# Folding camera quadcopter

**Who it is for**
- Travellers and hobby film-makers who want steady aerial video from something that fits in a shoulder bag.
- A mid-priced consumer product: cost matters, but so does the picture.
- 50,000 a year.

**Carrying**
- Folded, with the propellers off: at most 245 × 140 × 115 mm.
- Take-off mass at most 1 kg.
- Opened and folded by hand, without tools. No arm may fold in flight.

**Flying**
- At most 530 mm wide over the turning propellers.
- Hovers for at least 20 minutes on one battery.
- Full thrust at least twice the take-off weight.
- Dry weather, 0 to 40 °C.
- Sees obstacles ahead, to the sides and below.

**Filming**
- 4K camera, held level in banks of up to 35°.
- Tilts from straight down to 30° up, and pans 90° each way.
- Rotor vibration must not reach the picture.

**Landing**
- Stands on flat ground with nothing to lower or attach. With the camera facing ahead, it clears the ground by at least 3 mm at any tilt.
- Survives a clumsy landing with twice the craft's weight on any one foot.

**Owner's handling**
- Battery and propellers change without tools.
- A propeller cannot be fitted to the wrong motor.
- A USB-C plug (overmould 12.35 × 6.5 mm) and a microSD card (11 mm wide) go in from outside.

**Open**
- Layout, materials, processes and suppliers.

---

## What the brief asks in newtons

I plan on 900 g, which weighs 8.8 N. Each rotor carries 2.2 N in a hover. Aiming for 2.5 times the weight gives 5.5 N a rotor at full thrust. A landing with twice the weight on one foot is 18 N, so landing sizes the arms and flying does not.

## Four rotors that pack beside a narrow body

The rotors stand 275 mm apart across and 216 mm fore and aft. With 205 mm propellers, the craft is 480 mm wide over the blades, and 11 mm stay free between front and rear discs.

The arms reach 118 mm in front and 112 mm at the rear. Beside a body 212 mm long, folded arms must pass each other. If all four folded at one level, they would lie side by side and add a 27 mm motor on each flank: about 180 mm wide against the 140 allowed. So they fold at two levels. The rear arms go first, turning 170° down and forward about a level hinge. The front arms then swing back 112° above them about a vertical one.

The front motors sit 24.5 mm above the rear ones. This also lets the front blades pass over the nose, which their discs overlap by about 7 mm in plan.

## Hinges that thrust cannot fold

All four joints are built alike: a hollow shaft with a face cam, a keyed cam, a spring and a clip in a moulded barrel. The spring presses with 69 N on a ramp that rises 1.5 mm in 19°, or 4.5 mm a radian. That gives 0.31 N·m toward the stop at either end of the fold. The detent only holds the arm against its stop; lugs on the shaft take whatever pushes it further open.

A rear arm folds downward, so thrust and landing both press it open. Landing puts 18 N × 104 mm = 1.9 N·m on its stop lug, and the detent adds 0.3. At 5.5 mm radius that is about 400 N on some 11 mm² of nylon, or about 36 MPa. The wide fold leaves room for only one lug, so it is 17 mm long.

A front shaft is screwed to the frame, and its tip stands in a socket in the top cover. The 26 mm between them turns the landing moment into about 72 N at each end. The front arm is weakest in its neck, where the cable window cuts one wall: 1.67 N·m there gives about 25 MPa.

Shafts and cams are hardened 420 stainless. Their lugs and ramps suit metal injection moulding at 200,000 shafts a year.

## A camera that rolls without hitting its neck

A yaw motor straight above the camera would be balanced. But at 45° of roll, the end of the yoke rises about 29 mm above the lens axis, to z 44, while the yaw arm's neck ends at z 33. Lifting the motor clear would raise the whole craft. So the yaw axis stands 31 mm behind the camera, and the cheeks beside it are arched up to z 46.

The price is an overhang that I estimate at 13 mN·m. In a 35° bank, 13 × sin 35° = 7.5 mN·m act on the yaw motor, and 14 with a brisk roll. It is rated at 12 and peaks at 20, and has a longer stack than the other two. Roll and pitch are nearly balanced, and motors rated at 4 mN·m serve them.

The gimbal hangs on four hollow silicone dampers of about 0.6 N/mm. With 90 g on 2.4 N/mm it bounces at 26 Hz. The rotors hover at 108 Hz, so about 6% of their shake passes. Two posts with washers catch the plate if a damper tears.

## Standing without rear legs

Rear legs would be in the way of the fold, so the craft sits 9° nose-up on two front legs and a rubber foot under each rear pod. The legs rake 24 mm back from the motors. Straight below the motors, they would leave the camera about 0.5 mm of air. Raked, they put the pitch axis 22 mm above the ground, and the camera's farthest corner swings at 17.5 mm.

## Power and propellers

The motors drive directly. Hovering takes about 0.03 N·m at 6,500 rpm, and the motor peaks at 0.075. Torque and thrust both grow with speed squared, so the peak gives 0.075 / 0.03 = 2.5 times the weight.

Four cells in series hold 15.4 V × 3.85 Ah = 59 Wh. Shaft power in a hover is 4 × 0.03 × 681 = 82 W. With losses and electronics I count on 110 W, so 80% of the charge lasts about 26 minutes. The peak of 32 A stays under the 40 A fuse and the cells' 58 A.

A propeller is pushed down 0.5 mm against a spring and turned 59°. The lugs of one hand are too wide for the other's seat, and those of the second reach too far out. The blades swing on rivets, and spin throws them straight.

## A battery whose lid is the roof

A drawer from the tail would need a second skin over the pack, 61 × 115 × 1.2 mm, or about 9 g. Loaded from above, the pack's lid is the craft's own skin. The pack's middle lies 25.5 mm behind the rotors' middle, to counter the camera. Two sprung side latches hold it, and 2 mm stay free above the cells for swelling.

## Materials and processes at 50,000 a year

Frame, arms with their covers, hips, hubs and blades are glass-filled nylon (PA6-GF30). Roof, nose, belly, legs and battery case are PC-ABS. All are injection moulded, and all let radio through to the receiver under the roof and the antennas in the legs. The moulds ask for draft, even walls and rounded inside corners.

Gimbal links, motor bases and bells are die-cast A380, with bearing seats turned or reamed afterwards. The gimbal plate and the vision bracket are stamped 5052 sheet. Stators, magnet rings, bearings, cells, lens, camera modules, receiver, blower and screws are bought.

## Wires that fold and pan

Leads run inside, except for short stretches above the gimbal plate and behind the camera, along the yoke's inner face. In front, the leads leave the neck beside the barrel in a slack loop. At the rear they pass through the hollow hinge shaft in a 3.1 mm sleeve. The gimbal's leads run through hollow motor shafts with 1.8 mm bores.

The speed controller lies under the battery floor, with the main board and its heat sink below it. A blower draws air in from behind the gimbal.

## Assembly and service

Motors, arms and gimbal are built apart. The frame takes the damped plate, the hinges and arms, then the speed controller and main board from below. The gimbal is plugged in while the nose is open. Nose, roof and belly close the craft with screws, so the body's boards and the gimbal can be reached again. The arm covers and the battery lid are welded and cannot be reopened.

## Check against the brief

- **Folded size:** met, about 220 × 125 × 99 mm with the propellers off; 245 × 140 × 115 are allowed.
- **Width over propellers:** met, 480 mm of 530.
- **Mass:** 900 g is an estimate, to be weighed.
- **Hover time and thrust:** about 26 minutes and 2.5 times the weight by calculation; to be tested.
- **Arms stay open:** met for thrust, which presses the rear arms on their stops and acts along the front hinges. There the detent's 0.31 N·m stands against 0.075 N·m of rotor torque. The rest holds 2 N of drag at the motor; the drag at full speed must still be worked out.
- **Folding by hand:** met; the spring's 96 N at the ramp's top takes about 4 N at the motor, before friction.
- **Camera travel:** met; the view in a steep lean has to be tried. Roll 45° each way, tilt 130° down and 70° up, pan 100° each way. While the craft leans 35° forward, 30° of upward tilt take 35 + 30 = 65° at the pitch joint; a stop at 45° would leave only 10° of them. Straight down in a backward lean takes 90 + 35 = 125°. Both stops stand 5° beyond. At 65° the front blades will show in the picture's upper corners, and the nose may; whether film-makers can live with that has to be tried. If not, the front rotors must move outward, for which the width leaves 25 mm a side, and the nose must be cut back if it shows.
- **4K:** met by the bought sensor module.
- **Vibration:** to be tested; it rests on the dampers' stiffness. Sway and rocking need a sum like the bounce's.
- **Ground clearance:** met, about 4 mm at the worst tilt after the dampers sag, against 3.
- **Landing on one foot:** to be tested. Moist PA6-GF30 breaks at about 100 MPa, so the 36 and 25 MPa above leave room, but the rear stop is the place to watch. The screws of hips and legs are yet to be calculated.
- **Tool-free battery and propellers, no wrong fitting:** met, by thumb latches and a 59° turn; 42° lugs face 32° entries, and lugs of 5.8 mm radius a 5.3 mm track.
- **USB-C and card:** the card passes its opening of 12.4 × 1.8 mm. The plug may not: 12.6 × 6.8 mm leave it 0.12 mm a side, while board and shell can each shift 0.1. That opening must grow to about 13 × 7.2 mm. Socket and card holder aren't in the model yet.
- **Obstacle sensing:** two cameras in the nose, one sensor each side and a set in the belly; range to be tested.
- **Heat at 40 °C:** to be tested.
- **Cold at 0 °C:** cells give less charge, so the 20 minutes have to be tested there too.
- **Cost:** not costed.

Three weak spots are my own trade-offs. The yaw motor works against an overhang in every bank. The camera hangs low and unguarded, so tall grass can reach it; that stays open until the buyer says whether it needs a guard, which the model lacks. On the ground it cannot roll to its stops, so the controller must find its zero from Hall sensors and gravity.

design.py (build123d, millimetres) builds the pieces and their assembly, and ends with product, the parts list, where each made piece names the folder of its shop programs. Its other words: bodies: what moves as one, the first standing still; joins: how the copies of a body hold; joints: a tree, each at 0 in the pose drawn; stops: copies that meet at the end of a range; followers: pushed along until they touch; springs: their two ends; cables: drawn only; order: each copy with the way it comes from, and how far; show: about six seconds of the product at work; set: formed after fitting; yearly: how many are made in a year; spec: the ratings, loads, sizes and flows of such a product; drives: what moves each axis; tools: tool points with their payload; balances: it walks, flies, swims or balances. Part 1 of 4:

FILE: design.py
"""Folding camera quadcopter: four rotors on folding arms, a three-axis gimbal and a 4S battery."""

import math
from functools import cache
from types import SimpleNamespace

from build123d import *
from build123d.topology import topo_explore_connected_faces


# ---------------------------------------------------------------- sizes
# x to the right, y to the tail, z up from the feet; y = 0 is the middle of the rotors.
WALL = 1.2
PILOT, CLEAR, HEAD_ROOM, BOSS = 1.6, 2.2, 4.2, 4.0  # holes and bosses for 2 mm tapping screws
COVE, RIB_COVE, SHUT_OFF = WALL / 2, 0.4, 3  # radii of inside corners and of ribs' roots; the lean of notches in which a mould's halves meet
ROTOR_X, ROTOR_Y = 137.5, 108
FRONT_DECK, REAR_DECK, DECK = 70, 45.5, 1.5  # the motors' seats

# Fuselage. Rows: height, half width and y of the nose, of its corner, half width of the shoulder.
SEAM, FLOOR, BELLY = 80.5, 59, 35
FLOOR_TOP = FLOOR + WALL
NOSE_JOINT, BAY_FRONT = -106, -32
SHOULDER_Y, WAIST, WAIST_Y, TAIL = (-66, -47), 30.5, (-35, 77.5), (25, 84)  # plan behind the nose
HULL = [(FLOOR, (17, -119), (34.3, -110.5), 42.2), (63.5, (18.5, -126.5), (37.3, -112.5), 43.9), (69, (19.2, -127.6), (40.2, -112.8), 44.2), (SEAM, (19.5, -128), (41, -113), 44.5)]
TUMBLEHOME = [(SEAM, 0, 2.3), (84, 0.8, 2.4), (87, 2.4, 3.7), (100, 10, 11.4)]  # height, set-back of skin and of room
ROOF = [(-134, 79.5, 20, 78.5, 74), (-126, 85.5, 20.5, 83, 77.5), (-116, 90.5, 21, 86.3, 80), (-104, 94.3, 21.5, 88.8, 82.6), (-88, 97.1, 22, 90.6, 85), (-68, 98, 22.5, 91.3, 85.8),
        (-40, 97.2, 22.5, 90.5, 85), (-5, 95.6, 22.5, 89.2, 84), (30, 94.2, 22.5, 88, 83), (62, 92.6, 22.5, 86.8, 82), (92, 89.5, 22, 84.5, 80)]  # y, spine's height and half width, its foot, edge
KEEL = [(BELLY, 27, 29.8, 26.7, 5), (36.5, 28.5, 31.4, 28.2, 3.4), (44.5, 29.5, 33.5, 29.3, 2), (50.5, 30.2, 35.8, 29.7, 1.1), (FLOOR, 31.2, 42.2, 30.1, 0.4)]  # height, half widths of cheek, shoulder, waist, set-back of the tail
GIMBAL_BAY_X, GIMBAL_BAY_Y = 23.3, -63.5
ARCH_Y, ARCH_Z, ARCH_SLOPE, SKID_Z = -71.5, 46, 40, 32  # the cheeks are arched over the gimbal, which pans through them at full roll
EYE_X, EYE_Z, EYE_Y, EYE_D = 32.6, 73, -114, 10.6
SIDE_EYE_Y, SIDE_EYE_Z, SIDE_EYE_D = -58, 43.5, 6.4
BRACKET_Y, BRACKET_T, BRACKET_SCREW_X, BRACKET_SIZE = -108, 1.5, 12, (2 * EYE_X + 9, 9.5, 1.5)
NOSE_SCREW, LUG_T = (27.3, -100), 1.8
COVER_SCREWS, TOWER_HEAD, SPIGOT = [(31, -88), (22.5, -38.5)], 2.2, 0.8
SHELL_SCREWS, SHELL_JOINT = [(22, 14), (19, -56.5), (17, 73)], 53
TOWER = SimpleNamespace(d=6.4, head=4.5, hole=2.6, seat=BOSS + 0.2, open=BOSS + 0.8)  # holes to ISO 273 coarse; a seat that locates its boss, and one that leaves it room to shrink
DAMPERS, DAMPER_BALL = [(14, -114), (14, -75)], (9, 4.2, 0.6)  # at the plate's corners, so that the gimbal's centre of mass stays between them at every pan; diameter, height and wall
TONGUE, PLUG_SLOT = (18, -117.8), (12, 6, -103)  # the floor's tongue under the nose, and the way of the gimbal's plugs
CATCH = SimpleNamespace(at=(5, -75), hole=7, z=49.5, washer=(9, 0.5))  # two posts that catch the gimbal's plate if a damper tears
LOOM_HOLE, LOOM_D, RIBBON_SLOT = (19, -49.5), 7, (20, 4, -54.5)  # the slot passes the nose board's ribbon and its supply plug
USB_Y, CARD_Y = -21, -4
FLOOR_WINDOWS = [(6, -15), (6, 5)]  # under the battery

# Boards and units: half width, front and rear edge, underside, thickness, screws
ESC = SimpleNamespace(x=18, y=(-33, 29), z=51, t=1.6, screws=[(14.5, -29.3), (14.5, 25.3)])
MAIN = SimpleNamespace(x=18, y=(-40.5, 36.5), z=44.3, t=1.2, screws=[(14.5, -37), (14.5, 33)], wing=(27, -29, 6))
NOSE_BOARD = SimpleNamespace(x=25, y=(-97, -58), z=65.3, t=1.2, screws=[(21.5, -93.5), (21.5, -61.5)])
PACK_BOARD = SimpleNamespace(x=18, y=(-30.3, 40), z=87.6, t=1.0, screws=[(14.5, -27.7), (13, 25.5)])
RECEIVER = SimpleNamespace(x=14.5, y=(-89.5, -60.5), z=86.8, t=1.2, screws=[(11.7, -86.7), (11.7, -63.3)])
LIGHT_D, LIGHT_T, LIGHT_SCREW_Y, LIGHT_DROP, LIGHT_FLAT = 20.2, 1.0, 7.4, 5.5, 5.5
PROCESSOR_Y, PROCESSOR, PAD_GAP, PAD_T = -8, (11, 1.4), 0.5, 0.75  # the soft pad is squeezed between the chip and the heat sink
SINK_Z, SINK_T, FIN_PITCH, FIN_H, FINS = 40.6, 1.3, 3.2, 3.8, 7
BLOWER_Y, BLOWER, BLOWER_EAR, UNIT_SEAT, UNIT_TOP = -51.5, 20, 12.6, 41.2, 42.2
DOWN_Y, DOWN_EYES, DOWN_EAR = 61, 11, 8.8
IMU_Y = -45
PHASE_PADS, LIGHT_PADS = [(15.6, -14.6), (15.6, 10.6)], [(15.8, -10.7), (15.8, 6.7)]  # where the leads end on the boards
PHASE_PITCH, LIGHT_PITCH, PACK_PITCH = 7.8, 1.8, 1.8
ESC_PORTS, LIGHT_LEAD = dict(main=(-3.8, -29.6), nose=(8, -29.6)), (-3.2, 0)
MAIN_PORTS = dict(esc=(-14.7, -19.5), down=(0, 31.3), nose=(0, -35.3), blower=(-14.7, -30.6), left=(-12.8, -5.5), right=(-12.8, 6.2))
ANTENNA_PORTS = [(7, -28.5), (-7, -28.5)]
NOSE_PORTS = dict(motors=(-10.5, -93.8), halls=(-10.5, -88.2), camera=(9, -91.8), right=(19.8, -84), left=(-19.8, -84), receiver=(21.5, -71.5), imu=(-21.5, -71.5), main=(0, -63.2), supply=(-13.8, -61.3))
PACK_PADS = dict(cell_plus=(8.2, 30), cell_minus=(-8.2, 30), taps=(6, 20.8), heat=(0.5, 20.8), plus=(4.6, 25.5), minus=(-4.6, 25.5), bus=(0, 25.5))
ESC_LINK = ["+5V"] * 2 + ["SPEED2", "LIGHT", "SPEED4", "STOP", "SCL", "SDA", "SPEED3", "SPEED1"] + ["GND"] * 2  # pin by pin
NOSE_SUPPLY = ["VBAT"] * 2 + ["GND"] * 2

# Battery
CELL, CELL_Y, CELL_BAY = (54, 44, 11), 25.5, 13  # two stacks of two, with socket and latches in the bay between them; 2 mm stay free above, for swelling
CASE_Z, CASE_TOP, CASE_WALL, CASE_COVE, INSULATOR_T = FLOOR_TOP + 0.2, SEAM + 0.8, 1.1, 0.5, 0.25
PLUG_Y, PLUG, BLADE_X, BLADE_SLOT = CELL_Y, (15, 4.6), [2.3 * (k - 2.5) for k in range(6)], (0.9, 3.2)
LATCH_Y, LATCH_W, LATCH_Z, LATCH_SEAT, LATCH_TRAVEL, CATCH_Z = CELL_Y, 10, (72, 86), 15.5, 1.5, 77.4
LEAD_IN, LATCH_KEEL, LATCH_CREST, LATCH_SPRING_Z = 18, 1.5, (24.5, 1.2), 80  # keel and crest run on ribs of case and lid, and stop against them
BUTTON_Y, BUTTON_D, LAMP_Y, LAMP_PITCH = -6, 9, -15, 4

# Folding joints: a hollow shaft with a face cam, a keyed cam, a spring and a clip in a barrel
# Cams, keys, journal and washer are packed with PTFE grease (NLGI 2, friction 0.1). 69 N on a ramp of 4.5 mm a radian press an arm to its stop with 0.3 N m.
PIVOT, FRONT_FOLD = (34, -52), 112
HIP, HIP_SKEW, REAR_FOLD = (54.5, 33, 49.5), 26, 170
PIN_D, PIN_BORE, BARREL_D, BARREL_BORE, BARREL_FLOOR = 6, 3.8, 14, 10, 2
CAM_H, CAM_RAMP, CAM_NOSE, CAM_LIFT, CAM_T, KEY_W = 1.5, 19, 6, 1.2, 2, 2
PIN_NECK, HINGE_PLAY = PIN_D - 0.2, 0.1  # the tapered pin where the barrel's floor runs on it
STOP_HALF, STOP_RISE, FLANGE_T, EAR_R, EAR_ANGLE, WASHER_T = 14, 0.75, 1.5, 9.6, 60, 0.5
FRONT_HINGE = SimpleNamespace(fold=FRONT_FOLD, mouth=0.3, cam=7, stop=4.6, lugs=(0, 180), tip=3.8)
REAR_HINGE = SimpleNamespace(fold=REAR_FOLD, mouth=1.8, cam=20.5, stop=17, lugs=(0,), tip=1.9)  # its wide fold leaves room for one stop lug, a long one
PIN_SOCKET, HIP_RIB, SLEEVE = (8.4, 84.6), 2.2, (3.1, 3.45)  # diameter and foot; thickness; bore and outside
HIP_EAR_Y, HIP_EAR_Z, HIP_EAR_T, HIP_END, ROOT_FACE = 9.6, 37, 4, 40.3, 5
HIP_HOLES = [(HIP_EAR_Y, HIP_EAR_Z), (-HIP_EAR_Y, HIP_EAR_Z), (HIP_EAR_Y, HIP_EAR_Z - 6)]  # two screws on the forward side, which thrust and landing pull on
ROOT_SCREWS, FOOT_Z, FOOT_T = [(0.8, -3.6), (1, 10)], 44.4, 1.6  # the rear shaft's foot is screwed under its arm: along the hinge and across it
HINGE_SPRING = SimpleNamespace(wire=1.4, outer=9.6, coils=3, free=13, fitted=10)
PROP_SPRING = SimpleNamespace(wire=0.5, outer=5, coils=3, free=7.8, fitted=5)
LATCH_SPRING = SimpleNamespace(wire=0.45, outer=5, coils=7, free=15.5, fitted=11.4)

# Arms. Rows: along the arm, front and rear side, crease, top.
FRONT_REACH = math.hypot(ROTOR_X - PIVOT[0], ROTOR_Y + PIVOT[1])
FRONT_SWEEP = math.degrees(math.atan2(-ROTOR_Y - PIVOT[1], ROTOR_X - PIVOT[0]))
REAR_REACH = math.hypot(ROTOR_X - HIP[0], ROTOR_Y - HIP[1])
REAR_SWEEP = math.degrees(math.atan2(ROTOR_Y - HIP[1], ROTOR_X - HIP[0]))
FRONT = SimpleNamespace(reach=FRONT_REACH, rim=61.5, deck=FRONT_DECK, pod=27.2, rows=[(22.5, -8.5, 4.5, 75, 77.4), (29, -8.5, 4.5, 77, 81), (101, -6, 6, 72.7, 75.3), (110, -10.5, 10.5, 70.8, 73)])
REAR = SimpleNamespace(reach=REAR_REACH, rim=42.6, deck=REAR_DECK, pod=24, rows=[(-14, -5.8, 8, 55.5, 58.6), (14, -5.8, 8, 55, 58.3), (26, -5.8, 5.8, 54, 57.5), (96, -5.3, 5.3, 49.3, 52), (104, -8.3, 8.3, 47.3, 49.5)])
ARM_SEAM = (FRONT.rows[2][0], 0.8, 0.25)  # where the beam runs into the pod: place, width, depth
NECK_Y, NECK_Z, NECK_WALL, ARM_COVER_T = (-6.4, 4.2), (65, 76), 2.4, 1.1
LEG = [(0, -3.5, 24, 7.6, 9, 2.8), (0.8, -3.4, 23.7, 8.7, 10.2, 2.8), (54, 1.5, 2, 11.4, 15, 2.6), (57.5, 0.3, 0.6, 21.5, 22, 2.1), (FRONT.rim, 0, 0, FRONT.pod, FRONT.pod, 2)]  # height, middle from the motor, width, length, fullness
LEG_ROOM = [(5, -3, 22, 6.4, 7.8, 2.8), (54.9, 1.55, 1.7, 9, 12.4, 2.6), (58.4, 0.2, 0.4, 18.6, 18.6, 2.1), (FRONT.rim, 0, 0, 21.4, 21.4, 2), (62.8, 0, 0, 22.6, 22.6, 2)]
LEG_BOSS, LEG_SEAT = (-9.7, 3.9), 60.2  # from the motor, along and to each side of the arm
ANTENNA, ANTENNA_Z = (4.8, 0.8, 45), 2.6
LENS_X, LENS_Z = 5.6, 55.6
CAP_Z, CAP_FLOOR, FOOT_D = 31.8, 1, 8

# Motors, from the foot of the base
DRIVE = SimpleNamespace(d=27, flange_d=27, flange=2.7, tube=10.5, tube_top=13, shaft=4, bearing=(9, 4), race=5.6, stator=21.3, stack=(5.3, 11.8), coil=1.5, teeth=12, magnets=14, gap=0.25, magnet=1.1, ring=25.4,
                        skirt=3.1, roof=14.7, top=17, hub=(0, 0), lead=(9.6, 3.2))
SERVO = SimpleNamespace(d=16.4, flange_d=17.6, flange=1, tube=7.2, tube_top=6, shaft=3, bearing=(6, 2.5), race=4, stator=12.3, stack=(2.3, 5), coil=0.8, teeth=9, magnets=12, gap=0.15, magnet=0.65, ring=14.8,
                        skirt=1.3, roof=6.4, top=7.5, hub=(8, 3), lead=(6.3, 1.6), key=0)
YAW_SERVO = SimpleNamespace(**{**vars(SERVO), "stack": (2.3, 10.3), "tube_top": 11.3, "roof": 11.7, "top": 12.8, "key": 180})  # longer: it holds the overhung camera when the craft banks
MOTOR_SCREW_R, SEAT_SCREW_R, VENT_R, VENT_D = 7.5, 7.5, 9, 4.2
SPRING_COLLAR, HUB_PIN = (4.08, 0.9), (3.5, 11.5)  # on the shaft above the bell: diameter and height
PRESS, JOURNAL_PRESS, BEARING_PLAY, GLUE = 0.03, 0.005, 0.03, 0.05  # outer rings are bonded with retaining compound
SERVO_BORE, SERVO_HEAD = 1.8, 0.6
FLANGE_FLAT, HUB_FLAT, SET_SCREW = 8.45, 3.4, (1.6, 3)  # flats clock base and bell of a gimbal motor to their links

# Propellers, from the top of the bell. Blade rows: from the pivot, leading and trailing edge, their heights, thickness.
SEAT_D, SEAT_H, STEM_D = 20, 3.6, 7.4
SEAT_SCREW_HOLE, SEAT_SCREW_ROOM, SEAT_SCREW_SINK = 1.7, 3.6, 1.4  # for M1.6 pan heads, 3.2 across
HUB_Z, HUB_PLATE_T, BLADE_PIVOT, BLADE_EYE = (4.4, 6.6, 10.3), 1.7, 7.5, (7.4, 3.2)
HUB_HALF, HUB_SPIGOT, HUB_BORE = 3.3, 5.6, HUB_PIN[0] + 0.03  # the reamed bore centres the propeller on the motor's ground shaft
# Bayonet: three lugs, wide and short on an anticlockwise hub, narrow and long on a clockwise one, so that neither enters the other's seat
LUGS = {1: SimpleNamespace(r=5.1, half=21), -1: SimpleNamespace(r=5.8, half=14)}
THIRDS, LUG_TURN, LUG_Z, LOCK_AT, LOCK_TURN, LOCK_TOOTH = (0, 120, 240), 90, (1.3, 2.5), 31, 59, 0.5
RIVET = SimpleNamespace(d=2.5, head=(4.4, 0.9), tail=1.6, upset=(2.6, 0.5), washer=(4, 0.3), sink=0.8)
BLADE_Z = HUB_Z[2] - BLADE_EYE[1] / 2  # a wave washer holds the eye up against the hub plate
BLADE = [(1.8, 2.9, -2.9, 0, 0, 2.9), (4, 3.4, -3.5, 0.1, -0.2, 2.9), (7, 4.2, -4.8, 0.9, -1.4, 2.7), (12, 6.2, -9, 1.9, -3.8, 2.2), (17, 7.3, -13.4, 2.3, -6, 1.9), (20, 7.5, -14.5, 2.4, -6.3, 1.8), (30, 7.4, -13.8, 2.3, -5.2, 1.6),
         (50, 6.3, -11.5, 2.1, -3.1, 1.4), (72, 4.5, -9, 1.8, -1.1, 1.25), (86, 2.6, -7.5, 1.5, 0, 1.1), (92, 0.4, -7, 1.3, 0.3, 1.05), (95, -2.8, -6.6, 1, 0.5, 1)]  # chord
BLADE_SWING = 100
BLADE_HEEL = 0.5 - BLADE_EYE[0] / 2  # a flat that keeps the gate's vestige off the hub
BLADE_EDGE = 0.85  # thick enough to fill
REAR_PROP_TURN = 33

# Gimbal
YAW_Y, PITCH_Y, LENS_HEIGHT = -92.5, -123.5, 15.4
YAW_RANGE, ROLL_RANGE, PITCH_RANGE = 100, 45, (-130, 70)  # yaw and roll each way to their stops, pitch from stop to stop: 90 down and 30 up, each with a lean of 35 and 5 to spare
PLATE_Z, PLATE_T, PLATE_X, PLATE_Y, PLATE_WINDOW, APRON_H, DAMPER_HOLE = 51.5, 1.5, 21, (-118.5, -69), 12, 6.5, 4.2
NUT_HOLE = 4.22  # for a self-clinching nut S-M2-2
HOUSING = SimpleNamespace(x=18, y=10.8, z=38.3, foot=35, panel=45, screw=14.6)
NECK_TOP = 33
YAW_Z, ROLL_Y, PITCH_X = NECK_TOP + YAW_SERVO.top, YAW_Y - 2, 25  # the feet of the three motors
NECK_D, DRUM_D, DRUM_Y = 17.7, 20.2, (ROLL_Y - 2.2, ROLL_Y + 10.5)
YAW_STOP = SimpleNamespace(r=(8.7, 10.6), half=1.5, rib=35.5, lug=37.3)  # a lug on the neck, and a rib under the housing
HORN, PITCH_PIN = (9.7, 11.7), SimpleNamespace(d=2, long=5, r=4.9, turn=sum(PITCH_RANGE) / -2)  # the stops of roll and pitch
CAMERA = SimpleNamespace(x=17.5, z=(-14.3, 12.6), front=-11, rim=8, back=13, lens=23, barrel=14, screw=(13.7, 9.2))
YOKE = SimpleNamespace(t=3, h=7, right=(22.3, 28.2, 23), left=(-21.5, -25.1, 16), hub=14, recess=12)
SERVO_SEAT, SERVO_PASS, CAP_EDGE = SERVO.flange_d + 0.1, SERVO.d + 0.4, 0.35


# ---------------------------------------------------------------- shapes that many pieces use
def tan(degrees):
    return math.tan(math.radians(degrees))


def polar(r, degrees):
    return r * math.cos(math.radians(degrees)), r * math.sin(math.radians(degrees))


def pairs(points):
    """Each point and its twin on the left."""
    return [(side * x, y) for x, y in points for side in (1, -1)]


def both(half):
    """A whole outline from its right half."""
    return half + [(-x, y) for x, y in reversed(half)]


def corners(x0, x1, y0, y1):
    return [(x0, y0), (x1, y0), (x1, y1), (x0, y1)]


def around(points):
    """Each corner of an outline, with the directions to its neighbours."""
    p = [Vector(*point) for point in points]
    return [(b, (a - b).normalized(), (c - b).normalized()) for a, b, c in zip(p[-1:] + p[:-1], p, p[1:] + p[:1])]


def inset(points, by):
    """An anticlockwise outline, moved inward."""
    moved = [b + (u + v) * (by / v.cross(u).Z) for b, u, v in around(points)]
    return [(p.X, p.Y) for p in moved]


def outline(points, r=0, plane=Plane.XY):
    """A closed wire through the points; r rounds all corners, or lists a radius for each."""
    turns = []
    for (b, u, v), radius in zip(around(points), r if isinstance(r, list) else [r] * len(points)):
        half = math.acos(u.dot(v)) / 2
        reach = radius / math.tan(half)
        turns.append([b + u * reach, b + (u + v).normalized() * (radius / math.sin(half) - radius), b + v * reach] if radius else [b])
    edges = []
    for turn, following in zip(turns, turns[1:] + turns[:1]):
        edges += [Edge.make_three_point_arc(*turn)] if len(turn) == 3 else []
        edges.append(Edge.make_line(turn[-1], following[0]))
    return plane.from_local_coords(Wire(edges))


def stack(levels, r=0, plane=Plane.XY):
    """A solid through (height, outline) levels."""
    return Solid.make_loft([outline(points, r, plane.offset(z)) for z, points in levels], ruled=True)


def prism(points, root, tip, r=0, draft=1, plane=Plane.XY):
    """The outline at its root, narrowing toward its tip by the draft."""
    return stack([(root, points), (tip, inset(points, abs(tip - root) * tan(draft)))], r, plane)


def block(x0, x1, y0, y1, root, tip, r=0, draft=1, plane=Plane.XY):
    return prism(corners(min(x0, x1), max(x0, x1), y0, y1), root, tip, r, draft, plane)


def box(x, y, z0, z1, r=0, at=(0, 0)):
    return block(at[0] - x / 2, at[0] + x / 2, at[1] - y / 2, at[1] + y / 2, z0, z1, r, 0)


def post(x, y, d, tip, root, draft=0.6, plane=Plane.XY):
    """A boss, or the pin of a hole: d at its tip, wider toward its root by the draft."""
    at = Plane(plane.from_local_coords((x, y, tip)), x_dir=plane.x_dir, z_dir=plane.z_dir * math.copysign(1, root - tip))
    long = abs(root - tip)
    return Solid.make_cone(d / 2, d / 2 + long * tan(draft), long, at) if draft else Solid.make_cylinder(d / 2, long, at)


def pilot(x, y, mouth, end, plane=Plane.XY):
    """A deep, tapered hole for a tapping screw."""
    return post(x, y, PILOT + 0.08 - 2 * abs(end - mouth) * tan(0.7), end, mouth, 0.7, plane)


def rod(x, y, d, start, end, plane=Plane.XY):
    return post(x, y, d, start, end, 0, plane)


def spun(profile, plane=Plane.XY):
    """A (radius, height) profile revolved about the plane's normal."""
    return plane.from_local_coords(Solid.revolve(Face(outline(profile, 0, Plane.XZ)), 360, Axis.Z))


def sector(r0, r1, middle, half, z0, z1):
    return Solid.revolve(Face(outline(corners(r0, r1, z0, z1), 0, Plane.XZ)), 2 * half, Axis.Z).rotate(Axis.Z, middle - half)


def arch(half, drop, start, end, plane, draft=0.6):
    """A slot with a round end about the plane's origin, open toward its -y."""
    flare = half + drop * tan(draft)
    shape = Wire([Edge.make_three_point_arc((half, 0), (0, half), (-half, 0)), *Wire.make_polygon([(-half, 0), (-flare, -drop), (flare, -drop), (half, 0)], close=False).edges()])
    return Solid.extrude(Face(plane.offset(start).from_local_coords(shape)), plane.z_dir * (end - start))


def cut(*tools):
    if tools:
        add(list(tools), mode=Mode.SUBTRACT)


def coved(shape, where, r=COVE):
    """Rounds the sharp outer edges for whose middle `where` holds. Those of a room are its piece's inside corners."""
    shape, sharp = shape.solid(), []
    for edge in shape.edges().filter_by(lambda edge: where(edge @ 0.5)):
        normals = [Face(face).normal_at(edge @ 0.5) for face in topo_explore_connected_faces(edge, shape)]
        turn = normals[0] - normals[-1]
        if turn.length > 0.6 and not shape.is_inside(edge @ 0.5 + turn * 0.1):
            sharp.append(edge)
    return shape.fillet(r, sharp)


def left_hand(piece):
    with BuildPart() as twin:
        add(piece)
        mirror(about=Plane.XZ, mode=Mode.REPLACE)
    return twin.part


FRONTAL = Plane.XZ  # x across and z up, heights toward the nose
SIDES = {1: Plane.YZ, -1: Plane((0, 0, 0), x_dir=(0, -1, 0), z_dir=(-1, 0, 0))}  # heights outward


# ---------------------------------------------------------------- places of the joints; the right side first
def twins(origin, x_dir, z_dir):
    """A place on the right and its mirror image on the left, for pieces that are mirrored in their own y."""
    flip = lambda v, side: (side * v[0], v[1], v[2])
    return [Plane(flip(origin, side), x_dir=flip(x_dir, side), z_dir=flip(z_dir, side)).location for side in (1, -1)]


def spot(place, x=0, y=0, z=0):
    return [round(v, 3) for v in (place * Pos(x, y, z)).position]


def way(place, x=0, y=0, z=1):
    return [round(v, 5) for v in (place * Pos(x, y, z)).position - place.position]


UP, FLIP = (0, 0, 1), Rot(180, 0, 0)
HIP_AXIS = Vector(*polar(1, -HIP_SKEW))
FRONT_ARMS = twins((*PIVOT, 0), (*polar(1, FRONT_SWEEP), 0), UP)
REAR_ARMS = twins((*HIP[:2], 0), (*polar(1, REAR_SWEEP), 0), UP)
HINGE_Z = FLOOR_TOP + FLANGE_T
FRONT_SHAFTS = twins((*PIVOT, HINGE_Z), (*polar(1, FRONT_SWEEP + FRONT_FOLD / 2 + 180), 0), UP)
REAR_SHAFTS = twins(tuple(Vector(HIP) - HIP_AXIS * (ROOT_FACE - FLANGE_T)), (0, 0, -1), tuple(-HIP_AXIS))
BARRELS = [arm * Pos(0, 0, HINGE_Z) * Rot(0, 0, 180) for arm in FRONT_ARMS] + [shaft * Rot(0, 0, side * REAR_FOLD / 2) for shaft, side in zip(REAR_SHAFTS, (1, -1))]
HINGES = [FRONT_HINGE] * 2 + [REAR_HINGE] * 2
EAR_SPOTS = [spot(shaft, *polar(EAR_R, a))[:2] for shaft in FRONT_SHAFTS for a in (EAR_ANGLE, -EAR_ANGLE)]
HIP_SPOTS = [spot(shaft, 0, side * y, z)[:2] for shaft, side in zip(REAR_SHAFTS, (1, -1)) for y, z in HIP_HOLES]
MOTORS = [arm * Pos(FRONT.reach, 0, FRONT.deck) for arm in FRONT_ARMS] + [arm * Pos(REAR.reach, 0, REAR.deck) for arm in REAR_ARMS]
HANDS = [-1, 1, 1, -1]  # 1 turns anticlockwise, seen from above
PROPS = [Pos(motor.position) * Pos(0, 0, DRIVE.top) * Rot(0, 0, turn) for motor, turn in zip(MOTORS, (0, 0, REAR_PROP_TURN, -REAR_PROP_TURN))]
SEATS = [prop * Rot(0, 0, LUG_TURN - hand * LOCK_AT) for prop, hand in zip(PROPS, HANDS)]
BELLS = [seat * Pos(0, 0, -DRIVE.top) for seat in SEATS]
BLADE_PLACES = [prop * Rot(0, 0, turn) * Pos(BLADE_PIVOT, 0, BLADE_Z) for prop in PROPS for turn in (0, 180)]
PODS = twins((ROTOR_X, -ROTOR_Y, 0), (1, 0, 0), UP)
LEG_AXIS = Vector(LEG[2][1] - LEG[1][1], LEG[2][2] - LEG[1][2], LEG[2][0] - LEG[1][0]).normalized()
LEG_FRAME = Plane((*LEG[0][1:3], 0), x_dir=Vector(0, 1, 0).cross(LEG_AXIS), z_dir=LEG_AXIS)  # a leg's own z runs along it
LEGS = twins(tuple(LEG_FRAME.origin + Vector(ROTOR_X, -ROTOR_Y)), tuple(LEG_FRAME.x_dir), tuple(LEG_AXIS))
LIGHTS = [motor * Pos(0, 0, -LIGHT_DROP) * FLIP for motor in MOTORS]
LATCHES = twins((0, LATCH_Y, 0), (1, 0, 0), UP)
EYE = Pos(0, PITCH_Y, LENS_HEIGHT)  # where roll, pitch and lens axes cross
SERVOS = [Plane((0, YAW_Y, YAW_Z), x_dir=(0, -1, 0), z_dir=(0, 0, -1)).location, Plane((0, ROLL_Y, LENS_HEIGHT), x_dir=(0, 0, -1), z_dir=(0, -1, 0)).location,
          Plane((PITCH_X, PITCH_Y, LENS_HEIGHT), x_dir=(0, -1, 0), z_dir=(-1, 0, 0)).location]
IDLER_X, IDLER_SEAT = YOKE.left[0] - SERVO.bearing[1], SERVO.bearing[0] + BEARING_PLAY
IDLER = Plane((IDLER_X, PITCH_Y, LENS_HEIGHT), x_dir=(0, 1, 0), z_dir=(1, 0, 0)).location


# ---------------------------------------------------------------- fuselage
def hull_plan(z, nose, corner, shoulder):
    lean = (SEAM - z) * tan(1)
    return both([nose, corner, (shoulder, SHOULDER_Y[0]), (shoulder, SHOULDER_Y[1] - lean), (WAIST - lean, WAIST_Y[0] - lean), (WAIST - lean, WAIST_Y[1] - lean), (TAIL[0] - lean, TAIL[1] - lean)])


@cache
def hull(depth=0):
    """The skin between floor and seam; at depth 1 the room inside it."""
    rise = (WALL, 0.7, 0, 1)
    return stack([(row[0] + depth * up, inset(hull_plan(*row), 1.25 * depth)) for row, up in zip(HULL, rise)], 4 - depth)


@cache
def crown(depth=0):
    """The skin above the seam: a raised spine and sloping shoulders; at depth 1 the room under it."""
    sections = []
    for y, top, spine, foot, edge in ROOF:
        drop = 1.35 * depth
        half = [(50, 68), (50, edge - drop), (31, foot - drop), (spine, top - 0.3 - drop)]
        sections.append(outline(half + [(0, top + 0.2 - drop)] + [(-x, z) for x, z in reversed(half)], [0, 0, 12, 3, 400, 3, 12, 0, 0], FRONTAL.offset(-y)))
    levels = [(z - depth * (z == SEAM), inset(hull_plan(*HULL[-1]), skin + depth * (room - skin))) for z, skin, room in TUMBLEHOME]
    return Solid.make_loft(sections) & stack(levels, 4 - depth)


def cover_body(depth=0):
    return crown(depth) & block(-60, 60, -140, BAY_FRONT - 0.15 - WALL * depth, SEAM - 2, 102)


def lid_body(depth=0):
    return crown(depth) & block(-60, 60, BAY_FRONT + 0.1 + WALL * depth, 100, SEAM - 2, 102)


def make_top_cover():
    spigot = SEAM - SPIGOT
    posts = [post(x, y, BOSS, spigot, 101, 1) for x, y in pairs(COVER_SCREWS)] + [post(x, y, BOSS, RECEIVER.z + RECEIVER.t, 101, 1) for x, y in pairs(RECEIVER.screws)]
    # Sockets bear the tips of the front hinge shafts, and a rib between them takes the thrust's moment
    socket, foot = PIN_SOCKET
    posts += [post(x, y, socket, foot, 101) - post(x, y, PIN_D - 0.33, 101, foot, 0.55) for x, y in pairs([PIVOT])]
    rib = block(3.6 - PIVOT[0], PIVOT[0] - 3.6, PIVOT[1] - 0.45, PIVOT[1] + 0.45, foot + 0.4, 101, draft=-0.55)
    room = coved(cover_body(1), lambda p: p.Z > SEAM and p.Y > BAY_FRONT - 2)
    room = coved(room - rib, lambda p: p.Z > foot + 1 and abs(p.Y - PIVOT[1]) < 1 and abs(p.X) < PIVOT[0] - 4, RIB_COVE)
    with BuildPart() as cover:
        add(cover_body())
        cut(room - posts)
        add([post(x, y, BOSS, spigot, SEAM, 1) for x, y in pairs(COVER_SCREWS)])
        cut(*[pilot(x, y, spigot, end) for screw, end in zip(COVER_SCREWS, (89, 94.5)) for x, y in pairs([screw])])
        cut(*[pilot(x, y, RECEIVER.z + RECEIVER.t, 95.6) for x, y in pairs(RECEIVER.screws)])
    return cover.part


def scoop(side, grow=0):
    """The hollow in the nose's corner through which a vision camera looks."""
    def oval(x, y, wide, high):
        return Wire([Edge.make_ellipse(wide + grow, high + grow, Plane((side * x, y, EYE_Z), x_dir=(1, 0, 0), z_dir=(0, -1, 0)))])
    return Solid.make_loft([oval(EYE_X, EYE_Y + 1.3 * grow, EYE_D / 2 + 0.5, EYE_D / 2 + 0.2), oval(EYE_X - 4.2, -130, 11.1, 6.7)], ruled=True)


def nose_body(depth=0):
    span = block(-60, 60, FLOOR + 0.01 + WALL * depth, SEAM - 0.01 + 3 * depth, -NOSE_JOINT + 0.1 - depth, 135, draft=0.6, plane=FRONTAL)
    return hull(depth) & span


def nose_vent():
    return block(-17, 17, 61.2, 62.9, 119, 130, 0.7, -1, FRONTAL)


def floor_tongue(grow=0):
    half, front = TONGUE
    return prism(inset(both([(half, front), (half + 1, NOSE_JOINT + 2)]), -grow), FLOOR_TOP + grow, FLOOR - grow, both_radii([3.6 + grow, 0]), 0)


def make_nose_cover():
    back = -NOSE_JOINT + 0.1
    top = FLOOR_TOP + LUG_T
    posts = [post(x, EYE_Z, BOSS, -BRACKET_Y, 130, 1, FRONTAL) for x in (BRACKET_SCREW_X, -BRACKET_SCREW_X)]
    posts += [block(-18.2, 18.2, FLOOR + 0.7, 64.1, 119, 130, draft=-1, plane=FRONTAL)]  # the vent's duct
    posts += [block(x - 2.6, x + 2.6, FLOOR + 0.7, top + 0.065, back, 130, draft=-0.6, plane=FRONTAL) for x, _ in pairs([NOSE_SCREW])]
    with BuildPart() as nose:
        add(nose_body())
        cut(nose_body(1) - [scoop(1, 1.1), scoop(-1, 1.1), *posts])
        cut(scoop(1), scoop(-1), nose_vent(), floor_tongue(0.15))
        for side in (1, -1):
            cut(rod(side * EYE_X, EYE_Z, EYE_D + 0.1, -EYE_Y - 2, -EYE_Y + 1, FRONTAL), pilot(side * BRACKET_SCREW_X, EYE_Z, -BRACKET_Y, 125, FRONTAL))
            cheek = [(side * x, z) for x, z in ((GIMBAL_BAY_X + 0.2, ARCH_Z), (KEEL[2][1] + 0.1, ARCH_Z), (KEEL[-1][1], FLOOR + 0.8), (GIMBAL_BAY_X, FLOOR + 0.8))]
            add(prism(cheek[::side], back, back + 2.8, 0.7, 2, FRONTAL))
            x, y = side * NOSE_SCREW[0], NOSE_SCREW[1]  # the lug that is screwed to the frame
            add(stack([(-y - 3, corners(x - 2.5, x + 2.5, FLOOR_TOP, top - 0.035)), (back, corners(x - 2.6, x + 2.6, FLOOR_TOP, top + 0.065))], plane=FRONTAL))
            cut(rod(x, y, CLEAR, FLOOR_TOP, top + 1))
    return nose.part


def frame_body(depth=0):
    return hull(depth) & block(-60, 60, NOSE_JOINT + WALL * depth - 0.03, 100, SEAM + 3, FLOOR - 1, draft=0.6)


def frame_notches():
    """Openings from the rim down: behind the nose, and where the front arms swing."""
    swing = [(38, -65), (52, -70), (52, -33), (33.5, -33), (29.6, -37.2), (29.6, -42)]
    return [block(-31, 31, NOSE_JOINT - 5, NOSE_JOINT + 2.5, FLOOR_TOP, SEAM + 2, draft=-SHUT_OFF),
            *[prism([(side * x, y) for x, y in swing][::side], NECK_Z[0] - 0.4, SEAM + 2, draft=-SHUT_OFF) for side in (1, -1)]]


def latch_window(side):
    return block(side * LATCH_Y - LATCH_W / 2 - 0.3, side * LATCH_Y + LATCH_W / 2 + 0.3, LATCH_Z[0] - 0.3, CATCH_Z + 0.15, WAIST - 2.2, WAIST + 3, draft=0, plane=SIDES[side])


def tower_bores(screws, foot, top):
    """In each screw tower: room for the head, the screw's hole, and a seat for the boss that it draws down.
    On the right, the first seat locates and the second, a slot toward it, clocks; all others are open."""
    spots, under_head = pairs(screws), top - TOWER_HEAD
    datum, clock = screws[:2]
    slot = Plane((*clock, top), x_dir=Vector(datum) - Vector(clock), z_dir=UP)
    with BuildSketch(slot, mode=Mode.PRIVATE) as long_seat:
        SlotOverall(TOWER.open, TOWER.seat)
    seats = [rod(*at, TOWER.seat if at == datum else TOWER.open, top - SPIGOT, top) for at in spots if at != clock] + [Solid.extrude(long_seat.sketch.face(), (0, 0, -SPIGOT))]
    return seats + [post(x, y, TOWER.head, under_head, foot) for x, y in spots] + [rod(x, y, TOWER.hole, under_head, top - SPIGOT) for x, y in spots]


def floor_rib(start, end, thick, tip):
    """A rib under the floor, from one point of the plan to another, with its root rounded."""
    run, half = Vector(end) - Vector(start), thick / 2
    section = both([(half - (FLOOR - tip) * tan(0.6), tip), (half, FLOOR), (half + 2 * RIB_COVE, FLOOR), (half + 2 * RIB_COVE, FLOOR + 0.4)])
    rib = Solid.extrude(Face(outline(section, both_radii([0, RIB_COVE, 0, 0]), Plane(start, x_dir=Vector(UP).cross(run), z_dir=run))), run)
    return rib & block(0, run.length, -3, 3, FLOOR + 0.5, tip - 1, draft=0.6, plane=Plane(start, x_dir=run, z_dir=UP))


def make_middle_frame():
    blind = FLOOR + 0.2
    bosses = [(pairs(ESC.screws), ESC.z + ESC.t, blind), (pairs(MAIN.screws), MAIN.z + MAIN.t, MAIN.z + 7.5), (pairs(SHELL_SCREWS), SHELL_JOINT - SPIGOT, blind), (HIP_SPOTS, HIP[2] + HIP_EAR_T / 2, blind),
              (pairs(NOSE_BOARD.screws), NOSE_BOARD.z, FLOOR + 0.9), (pairs([CATCH.at]), CATCH.z, CATCH.z + 7), (EAR_SPOTS + pairs([NOSE_SCREW]), FLOOR - 3.8, FLOOR_TOP)]  # places, tip, end of the pilot hole
    bulkhead = block(-40, 40, BAY_FRONT - 1.4, BAY_FRONT + 0.05, FLOOR, SEAM + 2, draft=0.55)
    ribs = [floor_rib((2.4 - WAIST, y), (WAIST - 2.4, y), HIP_RIB, HIP[2] + HIP_EAR_T / 2 + 0.3) for _, y in HIP_SPOTS[:2]]  # beams from hip to hip
    ribs += [floor_rib((x, BAY_FRONT), (x, HIP_SPOTS[1][1]), 0.9, FLOOR - 2.5) for x in (WAIST - 3.4, 3.4 - WAIST)]  # under the battery
    barrels = [shaft * rod(0, 0, BARREL_D + 1, 10, HIP_END + 0.3) for shaft in REAR_SHAFTS]
    with BuildPart() as frame:
        add(frame_body())
        cut(*[coved(room, lambda p: p.Z < SEAM) for room in (frame_body(1) - bulkhead).solids()], block(-35, 35, BAY_FRONT - 3, BAY_FRONT + 2, SEAM, SEAM + 3), *frame_notches())
        add(floor_tongue())
        add([post(x, y, TOWER.d, SEAM, FLOOR + 0.6) for x, y in pairs(COVER_SCREWS)]  # towers up to the top cover
            + [post(x, y, BOSS, tip, FLOOR + 0.6) for spots, tip, _ in bosses for x, y in spots]
            + [rib - barrels for rib in ribs]
            + [post(x, y, 4, z, FLOOR + 0.6) for x, y, z in (spot(shaft, -BARREL_D / 2 - 0.27, 0, 27.5) for shaft in REAR_SHAFTS)])  # pads on which the hips bear
        cut(*tower_bores(COVER_SCREWS, FLOOR, SEAM), *[pilot(x, y, tip, end) for spots, tip, end in bosses for x, y in spots])
        cut(*[post(x, y, 2.1, MAIN.z + 8.7, FLOOR_TOP, 1) for x, y in pairs(MAIN.screws)])  # the long bosses are cored from above
        with BuildSketch(Plane.XY.offset(FLOOR)):
            with Locations(*pairs(DAMPERS)):
                Circle(DAMPER_HOLE / 2)
            with Locations(*pairs([LOOM_HOLE])):
                Circle(LOOM_D / 2)
            with Locations((0, PLUG_SLOT[2])):
                SlotOverall(*PLUG_SLOT[:2])
            with Locations((0, RIBBON_SLOT[2])):
                SlotOverall(*RIBBON_SLOT[:2])
            with Locations((0, PLUG_Y)):
                RectangleRounded(PLUG[0] + 0.6, PLUG[1] + 0.6, 0.5)
            with Locations(*pairs(FLOOR_WINDOWS)):
                RectangleRounded(9, 16, 2)
        extrude(amount=WALL, mode=Mode.SUBTRACT)
        cut(latch_window(1), latch_window(-1))
    return frame.part


@cache
def keel(depth=0):
    """The skin under the floor, with the gimbal's bay; at depth 1 the room inside it."""
    levels = []
    for (z, cheek, shoulder, waist, tail), up in zip(KEEL, (WALL, 0.5, 0, 0, 1)):
        front = NOSE_JOINT + 0.25 + (FLOOR - z) * tan(0.6 if z > BELLY else 1.5)
        half = [(cheek, front), (shoulder, SHOULDER_Y[0]), (shoulder, SHOULDER_Y[1] - tail), (waist, WAIST_Y[0] - tail), (waist, WAIST_Y[1] - tail), (waist - WAIST + TAIL[0], TAIL[1] - tail)]
        levels.append((z + depth * up, inset(both(half), depth * (1.4 if z > BELLY else 0.6))))
    side = GIMBAL_BAY_X + 1.3 * depth
    bay = block(-side, side, -120, GIMBAL_BAY_Y + WALL * depth, FLOOR + 2, BELLY - 1, 3 + depth, -0.6)
    wall, drop = WALL * depth, ARCH_Z - 20
    arched = prism(inset([(-130, 20), (ARCH_Y + drop * tan(ARCH_SLOPE), 20), (ARCH_Y, ARCH_Z), (-130, ARCH_Z)], -wall), -60, 60, [0, 0, 8 + wall, 0], 0, Plane.YZ)
    skid = [(SKID_Z + wall, corners(23.9, 28.8, -66, -55)), (BELLY + 0.3 + wall, corners(23.6, 29.2, -68, -48))]  # each cheek ends in one
    skids = [stack([(z, inset([(way * x, y) for x, y in plan][::way], wall)) for z, plan in skid], 2 - wall) for way in (1, -1)]
    return stack(levels, both_radii([0.6, 4, 4, 4, 4, 4])) + skids - bay - arched


def both_radii(half):
    return half + half[::-1]


def shell_notches():
    """Openings from the rim down: for the hips, and the air inlets behind the gimbal."""
    hips = [arch(BARREL_D / 2 + 0.55, 12, 16, 33, Plane(Plane(shaft).origin, x_dir=Vector(0, 0, -1).cross(Plane(shaft).z_dir), z_dir=Plane(shaft).z_dir), SHUT_OFF) for shaft in REAR_SHAFTS]
    return hips + [block(x - 1.05, x + 1.05, GIMBAL_BAY_Y - 2, GIMBAL_BAY_Y + 2.5, 44, FLOOR + 2, draft=-SHUT_OFF) for x in range(-12, 13, 6)]


def side_openings(side):
    """Through the shell's side: vision sensor and air outlets, and on the right the USB-C port and card slot."""
    plane, top = SIDES[side], MAIN.z + MAIN.t
    holes = [rod(side * SIDE_EYE_Y, SIDE_EYE_Z, SIDE_EYE_D, 30.4, 38, plane)]
    holes += [block(side * y - 1, side * y + 1, 38.5, 47.5, 26.4, 38, 0.9, 0, plane) for y in range(18, 35, 4)]
    if side == 1:  # passes a USB-C plug's overmould, 12.35 x 6.5; microSD card 11 x 0.8
        holes += [block(USB_Y - 6.3, USB_Y + 6.3, top - 1.7, top + 5.1, 27.2, 38, 1.6, 0, plane), block(CARD_Y - 6.2, CARD_Y + 6.2, top, top + 1.8, 27.4, 38, 0.5, 0, plane)]
    return holes


UNIT_SCREWS = pairs([(BLOWER_EAR, BLOWER_Y), (DOWN_EAR, DOWN_Y)])


def make_bottom_shell():
    room = coved(keel(1), lambda p: p.Z < BELLY + WALL + 0.1 and p.Y > SHOULDER_Y[1], WALL)  # round the floor
    room = coved(room, lambda p: ARCH_Z - 6 < p.Z < ARCH_Z + 2 and p.Y < SHOULDER_Y[0], RIB_COVE)  # in the cheeks
    with BuildPart() as shell:
        add(keel())
        cut(room, *shell_notches())
        add([post(x, y, TOWER.d, SHELL_JOINT, BELLY + 0.6) for x, y in pairs(SHELL_SCREWS)] + [post(x, y, BOSS, UNIT_SEAT, BELLY + 0.6) for x, y in UNIT_SCREWS])
        cut(*tower_bores(SHELL_SCREWS, BELLY, SHELL_JOINT), *[rod(x, y, PILOT, BELLY + 0.9, UNIT_SEAT) for x, y in UNIT_SCREWS])
        with BuildSketch(Plane.XY.offset(BELLY)):  # air outlets under the fins, and the downward sensors' windows
            with Locations((0, 19)), GridLocations(FIN_PITCH * 1.5, 17, 5, 2):
                SlotOverall(14, 2, rotation=90)
            with Locations((0, DOWN_Y - DOWN_EYES), (0, DOWN_Y + DOWN_EYES)):
                Circle(3.2)
            with Locations((0, DOWN_Y)):
                RectangleRounded(9.4, 6.4, 2)
        extrude(amount=WALL, mode=Mode.SUBTRACT)
        cut(*side_openings(1), *side_openings(-1))
    return shell.part


def make_vision_bracket():
    with BuildPart() as bracket:
        with BuildSketch():
            RectangleRounded(*BRACKET_SIZE)
            with GridLocations(2 * BRACKET_SCREW_X, 1, 2, 1):
                Circle(CLEAR / 2, mode=Mode.SUBTRACT)
        extrude(amount=BRACKET_T)
    return bracket.part


def make_heat_sink():
    top = SINK_Z + SINK_T
    with BuildPart() as sink:
        add(block(-MAIN.x + 0.3, MAIN.x - 0.3, MAIN.y[0], MAIN.y[1], SINK_Z, top, 3, 3))
        add(block(-8, 8, PROCESSOR_Y - 8, PROCESSOR_Y + 8, top, MAIN.z - PROCESSOR[1] - PAD_GAP, 1.5, 5))
        for k in range(FINS):
            x = (k - (FINS - 1) / 2) * FIN_PITCH
            add(block(x - 0.75, x + 0.75, MAIN.y[0] + 1, MAIN.y[1] - 1, SINK_Z, SINK_Z - FIN_H, draft=3))
        for x, y in pairs(MAIN.screws):
            add(post(x, y, 5.2, MAIN.z, top, 3))
            cut(post(x, y, 2.5, SINK_Z, MAIN.z, 2))
        underside = sink.faces().filter_by_position(Axis.Z, SINK_Z - 0.01, SINK_Z + 0.01).filter_by(Plane.XY)[0]
        fillet([edge for root in underside.inner_wires() for edge in root.edges().filter_by(GeomType.LINE)], 0.5)
    return sink.part


# ---------------------------------------------------------------- battery
CASE_PLAN = both([(WAIST - 1.5, BAY_FRONT + 0.15), (WAIST - 1.5, WAIST_Y[1] - 0.45), (TAIL[0] - 0.9, TAIL[1] - 1.55)])


def case_body(depth=0):
    return prism(inset(CASE_PLAN, CASE_WALL * depth), CASE_TOP + depth, CASE_Z + CASE_WALL * depth, both_radii([2, 3, 3]))


def lid_rebate():
    """The step that locates the lid on the case's rim, where the two are welded."""
    front = [(x, y - 3 * (y < 0)) for x, y in CASE_PLAN]
    return prism(inset(front, -0.1), SEAM - 0.5, CASE_TOP, both_radii([2, 3, 3]))


def latch_way(side):
    return block(side * (WAIST - 2.9), side * (WAIST + 3), LATCH_Y - LATCH_W / 2 - 0.15, LATCH_Y + LATCH_W / 2 + 0.15, LATCH_Z[0] - 0.15, SEAM + 1, draft=-SHUT_OFF)


def lid_notch(side):
    return block(side * (WAIST - 5), side * (WAIST + 3), LATCH_Y - LATCH_W / 2 - 0.15, LATCH_Y + LATCH_W / 2 + 0.15, LATCH_Z[1] + 0.15, SEAM - 1, draft=-0.6)


def latch_pocket(side):
    """Its walls as a block, their part above the case's rim, and its room, less the rib on which the latch's keel runs."""
    half, top, floor = LATCH_W / 2 + 0.15, LATCH_Z[1] - 2, CASE_Z + CASE_WALL
    walls = block(side * (LATCH_SEAT - 1), side * WAIST, LATCH_Y - half - 1, LATCH_Y + half + 1, top, CASE_Z, 1, -0.5)
    room = block(side * (LATCH_SEAT - 0.04), side * (WAIST + 2), LATCH_Y - half - 0.1, LATCH_Y + half + 0.1, top, floor, draft=0.5)
    rib = block(side * (LATCH_SEAT - 0.5), side * WAIST, LATCH_Y - 0.45, LATCH_Y + 0.45, LATCH_Z[0] - LATCH_KEEL - 0.15, CASE_Z, draft=-0.55)
    rounded = coved((room & case_body(1)) - rib, lambda p: p.Z < LATCH_Z[0] - LATCH_KEEL - 1 and (p.Z < floor + 0.1 or abs(p.Y - LATCH_Y) < 1), CASE_COVE)
    return walls, (walls - room) & block(3.8 - WAIST, WAIST - 3.8, 0, 50, SEAM, top + 1), rounded


def make_battery_case():
    posts = [post(x, y, BOSS, PACK_BOARD.z, CASE_Z + 0.5, 0.5) for x, y in pairs(PACK_BOARD.screws)]
    webs = [block(x - 1.8, x + 1.8, BAY_FRONT + 0.9, y, SEAM, CASE_Z + 0.5, draft=-0.5) for x, y in pairs(PACK_BOARD.screws[:1])]
    walls, collars, pockets = zip(latch_pocket(1), latch_pocket(-1))
    with BuildPart() as case:
        add(coved(case_body(), lambda p: p.Z < CASE_Z + 0.1, CASE_COVE + CASE_WALL))
        cut(coved(case_body(1) - walls, lambda p: p.Z < CASE_TOP, CASE_COVE), *pockets)
        add([*collars, *posts, *webs])
        cut(latch_way(1), latch_way(-1), *[pilot(x, y, PACK_BOARD.z, PACK_BOARD.z - 6) for x, y in pairs(PACK_BOARD.screws)])
        with BuildSketch(Plane.XY.offset(CASE_Z)), Locations((0, PLUG_Y)):
            Rectangle(PLUG[0] + 1.2, PLUG[1] + 1.2)
        extrude(amount=CASE_WALL, mode=Mode.SUBTRACT)
    return case.part


def lid_holes():
    return [post(0, BUTTON_Y, BUTTON_D + 0.3, 92, 99, 1)] + [post((k - 1.5) * LAMP_PITCH, LAMP_Y, 1.5, 92, 99, 1) for k in range(4)]


def make_battery_lid():
    (stop, crest), top = LATCH_CREST, LATCH_Z[1] + 0.15
    rails = [block(side * x, side * WAIST, LATCH_Y - half, LATCH_Y + half, z, 101, draft=-0.55) for side in (1, -1) for x, half, z in ((PACK_BOARD.x + 0.5, 0.45, top + crest), (stop + 0.02, 0.6, top))]
    with BuildPart() as lid:
        add(lid_body())
        cut(coved(lid_body(1), lambda p: p.Z > SEAM) - rails, lid_rebate(), lid_notch(1), lid_notch(-1), *lid_holes())
    return lid.part

def make_battery_latch():
    half, (low, high), face, (stop, crest) = LATCH_W / 2, LATCH_Z, WAIST - 1.8, LATCH_CREST
    back, seat = LATCH_SEAT + LATCH_TRAVEL, LATCH_SEAT + LATCH_SPRING.fitted
    with BuildPart() as latch:
        add(block(-half, half, low, high, back, face, draft=0.5, plane=Plane.YZ))
        add(stack([(face, corners(-half + 0.15, half - 0.15, CATCH_Z - 0.6 - LATCH_TRAVEL / tan(LEAD_IN), CATCH_Z)), (face + LATCH_TRAVEL, corners(-half + 0.2, half - 0.2, CATCH_Z - 0.6, CATCH_Z))], plane=Plane.YZ))  # barb
        add(block(-half + 0.15, half - 0.15, SEAM + 0.4, high - 0.15, face, face + 3.4, 0.6, plane=Plane.YZ))  # thumb pad: it still stands out when pressed
        add(stack([(face + 3.4, corners(-half + 0.3, half - 0.3, high - 2.2, high - 0.25)), (face + 4.6, corners(-half + 0.5, half - 0.5, high - 1.3, high - 0.4))], plane=Plane.YZ))  # the lip by which the pack is lifted
        add(block(-half + 1, half - 1, low - LATCH_KEEL, low + 0.5, back, face - 1, draft=0.5, plane=Plane.YZ))
        add(block(-half + 2.5, half - 2.5, high - 0.5, high + crest, back, stop, draft=0.5, plane=Plane.YZ))
        cut(block(-half + 1.3, half - 1.3, low + 0.6, high - 1.3, back, seat, 1, plane=Plane.YZ) - post(0, LATCH_SPRING_Z, LATCH_SPRING.outer - 1.4, seat - 2.5, seat, 2, Plane.YZ))
        cut(block(-half + 1.5, half - 1.5, LATCH_SPRING_Z + 2.7, high - 1.6, seat - 0.5, face + 1.8, plane=Plane.YZ))
    return latch.part


def make_battery_button():
    with BuildPart() as button:  # a silicone key that stands on the board, over the switch
        add(spun([(4.4, 0), (5.6, 0), (5.6, 5.2), (BUTTON_D / 2, 5.2), (BUTTON_D / 2, 6.7), (BUTTON_D / 2 - 0.5, 7.1), (0, 7.1), (0, 2.25), (1.3, 2.25), (1.5, 4.5), (4.3, 4.5)]))
    return button.part


# ---------------------------------------------------------------- folding joints, from the shaft's flange along its axis
def spring_seat(hinge):
    return hinge.cam - CAM_LIFT + CAM_H + CAM_T


def barrel_end(hinge):
    return spring_seat(hinge) + HINGE_SPRING.fitted + BARREL_FLOOR


def bore_radius(hinge, z):
    return BARREL_BORE / 2 + (barrel_end(hinge) - BARREL_FLOOR - z) * tan(0.6)


def cam_tooth(middle, tip_z, tip_half, root_z, root_half):
    """A tooth, or the gap for one, with screw-shaped flanks."""
    fan = lambda half: [polar(2, middle - half), polar(14, middle - half), polar(14, middle + half), polar(2, middle + half)]
    return stack([(tip_z, fan(tip_half)), (root_z, fan(root_half))])


def stop_sectors(hinge, half, rise, top):
    """The stop lugs, or their pockets: drafted, round at the top corners, and higher than the bore by rise."""
    fan = prism([(0, 0), *[polar(BARREL_D, half * k / 2) for k in range(-2, 3)]], 0, top, draft=0.6)
    fan = coved(fan, lambda p: p.Z > top - 0.1 and math.hypot(p.X, p.Y) < BARREL_BORE, RIB_COVE)
    return [(fan & post(0, 0, 2 * (bore_radius(hinge, top) + rise), top, 0)).rotate(Axis.Z, middle) for middle in hinge.lugs]


def barrel_room(hinge):
    """Bore, keyways, pin hole, and the pockets whose ends are the stops; the barrel's skin runs round them and ties the ends together."""
    floor = barrel_end(hinge) - BARREL_FLOOR
    return [post(0, 0, BARREL_BORE, floor, hinge.mouth), rod(0, 0, PIN_NECK + HINGE_PLAY, floor, barrel_end(hinge)),
            block(-5.9, 5.9, -KEY_W / 2 - 0.06, KEY_W / 2 + 0.06, spring_seat(hinge) + CAM_LIFT + 0.5, hinge.mouth, draft=-0.55),
            *stop_sectors(hinge, hinge.fold / 2 + STOP_HALF, STOP_RISE + HINGE_PLAY, hinge.stop + 0.3)]


def hinge_shaft(hinge, flange, counterbore):
    """Journal, stop lugs, cam and pin on a flange. The cam's nose rests on a ramp at both ends of the fold."""
    groove = barrel_end(hinge) + WASHER_T
    tip = groove + hinge.tip
    land = hinge.fold / 2 - CAM_NOSE - CAM_RAMP * CAM_LIFT / CAM_H
    with BuildPart() as shaft:
        add(post(0, 0, 2 * bore_radius(hinge, hinge.cam) - HINGE_PLAY, hinge.cam, 0))
        cut(*[cam_tooth(middle, hinge.cam - CAM_H, 90 - land - CAM_RAMP, hinge.cam, 90 - land) for middle in (90, -90)])
        add(flange)
        add(stop_sectors(hinge, STOP_HALF, STOP_RISE, hinge.stop))
        add(spun([(0, 0), (PIN_D / 2 + 0.03, 0), (PIN_D / 2 + 0.03, hinge.cam), (PIN_NECK / 2, groove - WASHER_T - BARREL_FLOOR), (PIN_NECK / 2, groove), (2.5, groove), (2.5, groove + 0.75),
                  (PIN_NECK / 2, groove + 0.75), (PIN_NECK / 2, tip - 0.4), (PIN_D / 2 - 0.5, tip), (0, tip)]))
        cut(post(0, 0, PIN_BORE - 0.3, tip, -FLANGE_T), post(0, 0, 7, counterbore, -10, 1))
    return shaft.part


def make_front_hinge_shaft():
    with BuildPart() as flange:
        with BuildSketch():
            Circle(6.9)
            with PolarLocations(EAR_R / 2, 2, -EAR_ANGLE, 4 * EAR_ANGLE):
                SlotCenterToCenter(EAR_R, 4.8)
            with PolarLocations(EAR_R, 2, -EAR_ANGLE, 4 * EAR_ANGLE):
                Circle(CLEAR / 2, mode=Mode.SUBTRACT)
        extrude(amount=-FLANGE_T)
    return hinge_shaft(FRONT_HINGE, flange.part, FRONT_HINGE.cam - CAM_H - 1.5)


ROOT_DROP = HIP[2] - REAR.rim
KEYED = Plane((0, 0, 0), x_dir=(0, 1, 0), z_dir=(0, 0, 1))  # the rear shaft's tongue points along its own x


FOOT_ROOT = 2 * FLANGE_T - ROOT_FACE
FOOT_PLAN = [(FOOT_ROOT - FLANGE_T, -6), (2.1, -5.8), (3.3, -2.8), (3.3, 12.1), (FOOT_ROOT, 12.2), (FOOT_ROOT, 6), (FOOT_ROOT - FLANGE_T, 6)]  # along the hinge and across it
FOOT_PLANE = Plane((HIP[2], 0, FLANGE_T - ROOT_FACE), x_dir=(0, 0, -1), z_dir=(-1, 0, 0))  # the same, on the shaft; heights are z


def foot_holes(start=FOOT_Z - 1):
    return [rod(a, t, CLEAR, start, FOOT_Z + FOOT_T, FOOT_PLANE) for a, t in ROOT_SCREWS]


@cache
def make_rear_hinge_shaft():
    """A tongue locates it in the arm's slots, and a foot is screwed to the arm's bosses."""
    with BuildPart() as flange:
        add([arch(6.3, ROOT_DROP - 0.2, -FLANGE_T, 0, KEYED), arch(5.3, ROOT_DROP - 0.2, 0, FLANGE_T, KEYED)])
        add(prism(FOOT_PLAN, FOOT_Z, FOOT_Z + FOOT_T, draft=0, plane=FOOT_PLANE))
        cut(*foot_holes())
    return hinge_shaft(REAR_HINGE, flange.part, REAR_HINGE.cam - CAM_H - 1.5)


def make_left_hinge_shaft():
    return left_hand(make_rear_hinge_shaft())


def make_hinge_cam():
    with BuildPart() as cam:
        add([cam_tooth(middle, -CAM_H, CAM_NOSE, 0, CAM_NOSE + CAM_RAMP) for middle in (0, 180)])
        add(rod(0, 0, BARREL_BORE, -CAM_H, 0), mode=Mode.INTERSECT)
        with BuildSketch():
            Circle(BARREL_BORE / 2)
            Rectangle(11.6, KEY_W)
        extrude(amount=CAM_T)
        cut(rod(0, 0, PIN_D + 0.25, -CAM_H, CAM_T))
    return cam.part


def hip_ear(side):
    """A flange along the barrel; the forward one is the longer."""
    end, edge = barrel_end(REAR_HINGE), HIP_EAR_Y + 2.9
    half = lambda z: HIP_EAR_T / 2 - max(abs(z - end) - 3, 0) * tan(0.6)
    level = lambda z, y: (z, corners(-half(z), half(z), *sorted((side * 6.3, side * y))))
    start = [level(end - 12, 6.8), level(end - 6.6, edge - 0.1)] if side == 1 else [level(end - 5.5, 6.8)]
    return stack([*start, level(end, edge), level(HIP_END, edge - 0.1)])


def hip_saddle():
    """It ties both flanges together over the clip."""
    end, r = barrel_end(REAR_HINGE), BARREL_D / 2 + (barrel_end(REAR_HINGE) - REAR_HINGE.mouth) * tan(0.6)
    return spun([(5.7, end), (r, end), (r - 0.06, HIP_END), (5.76, HIP_END)]) & block(-9, HIP_EAR_T / 2, -9, 9, end, HIP_END, draft=0)


@cache
def make_right_hip():
    with BuildPart() as hip:
        add(post(0, 0, BARREL_D, REAR_HINGE.mouth, barrel_end(REAR_HINGE)))
        add([hip_ear(1), hip_ear(-1), hip_saddle()])
        cut(*[tool.rotate(Axis.Z, REAR_FOLD / 2) for tool in barrel_room(REAR_HINGE)])
        cut(*[rod(y, z, CLEAR, -3, 3, Plane.YZ) for y, z in HIP_HOLES])
    return hip.part


def make_left_hip():
    return left_hand(make_right_hip())


def coil(spring):
    with BuildPart() as tube:
        with BuildSketch():
            Circle(spring.outer / 2)
            Circle(spring.outer / 2 - spring.wire, mode=Mode.SUBTRACT)
        extrude(amount=spring.fitted)
    return tube.part


def make_hinge_spring():
    return coil(HINGE_SPRING)


def make_propeller_spring():
    return coil(PROP_SPRING)


def make_latch_spring():
    return coil(LATCH_SPRING)
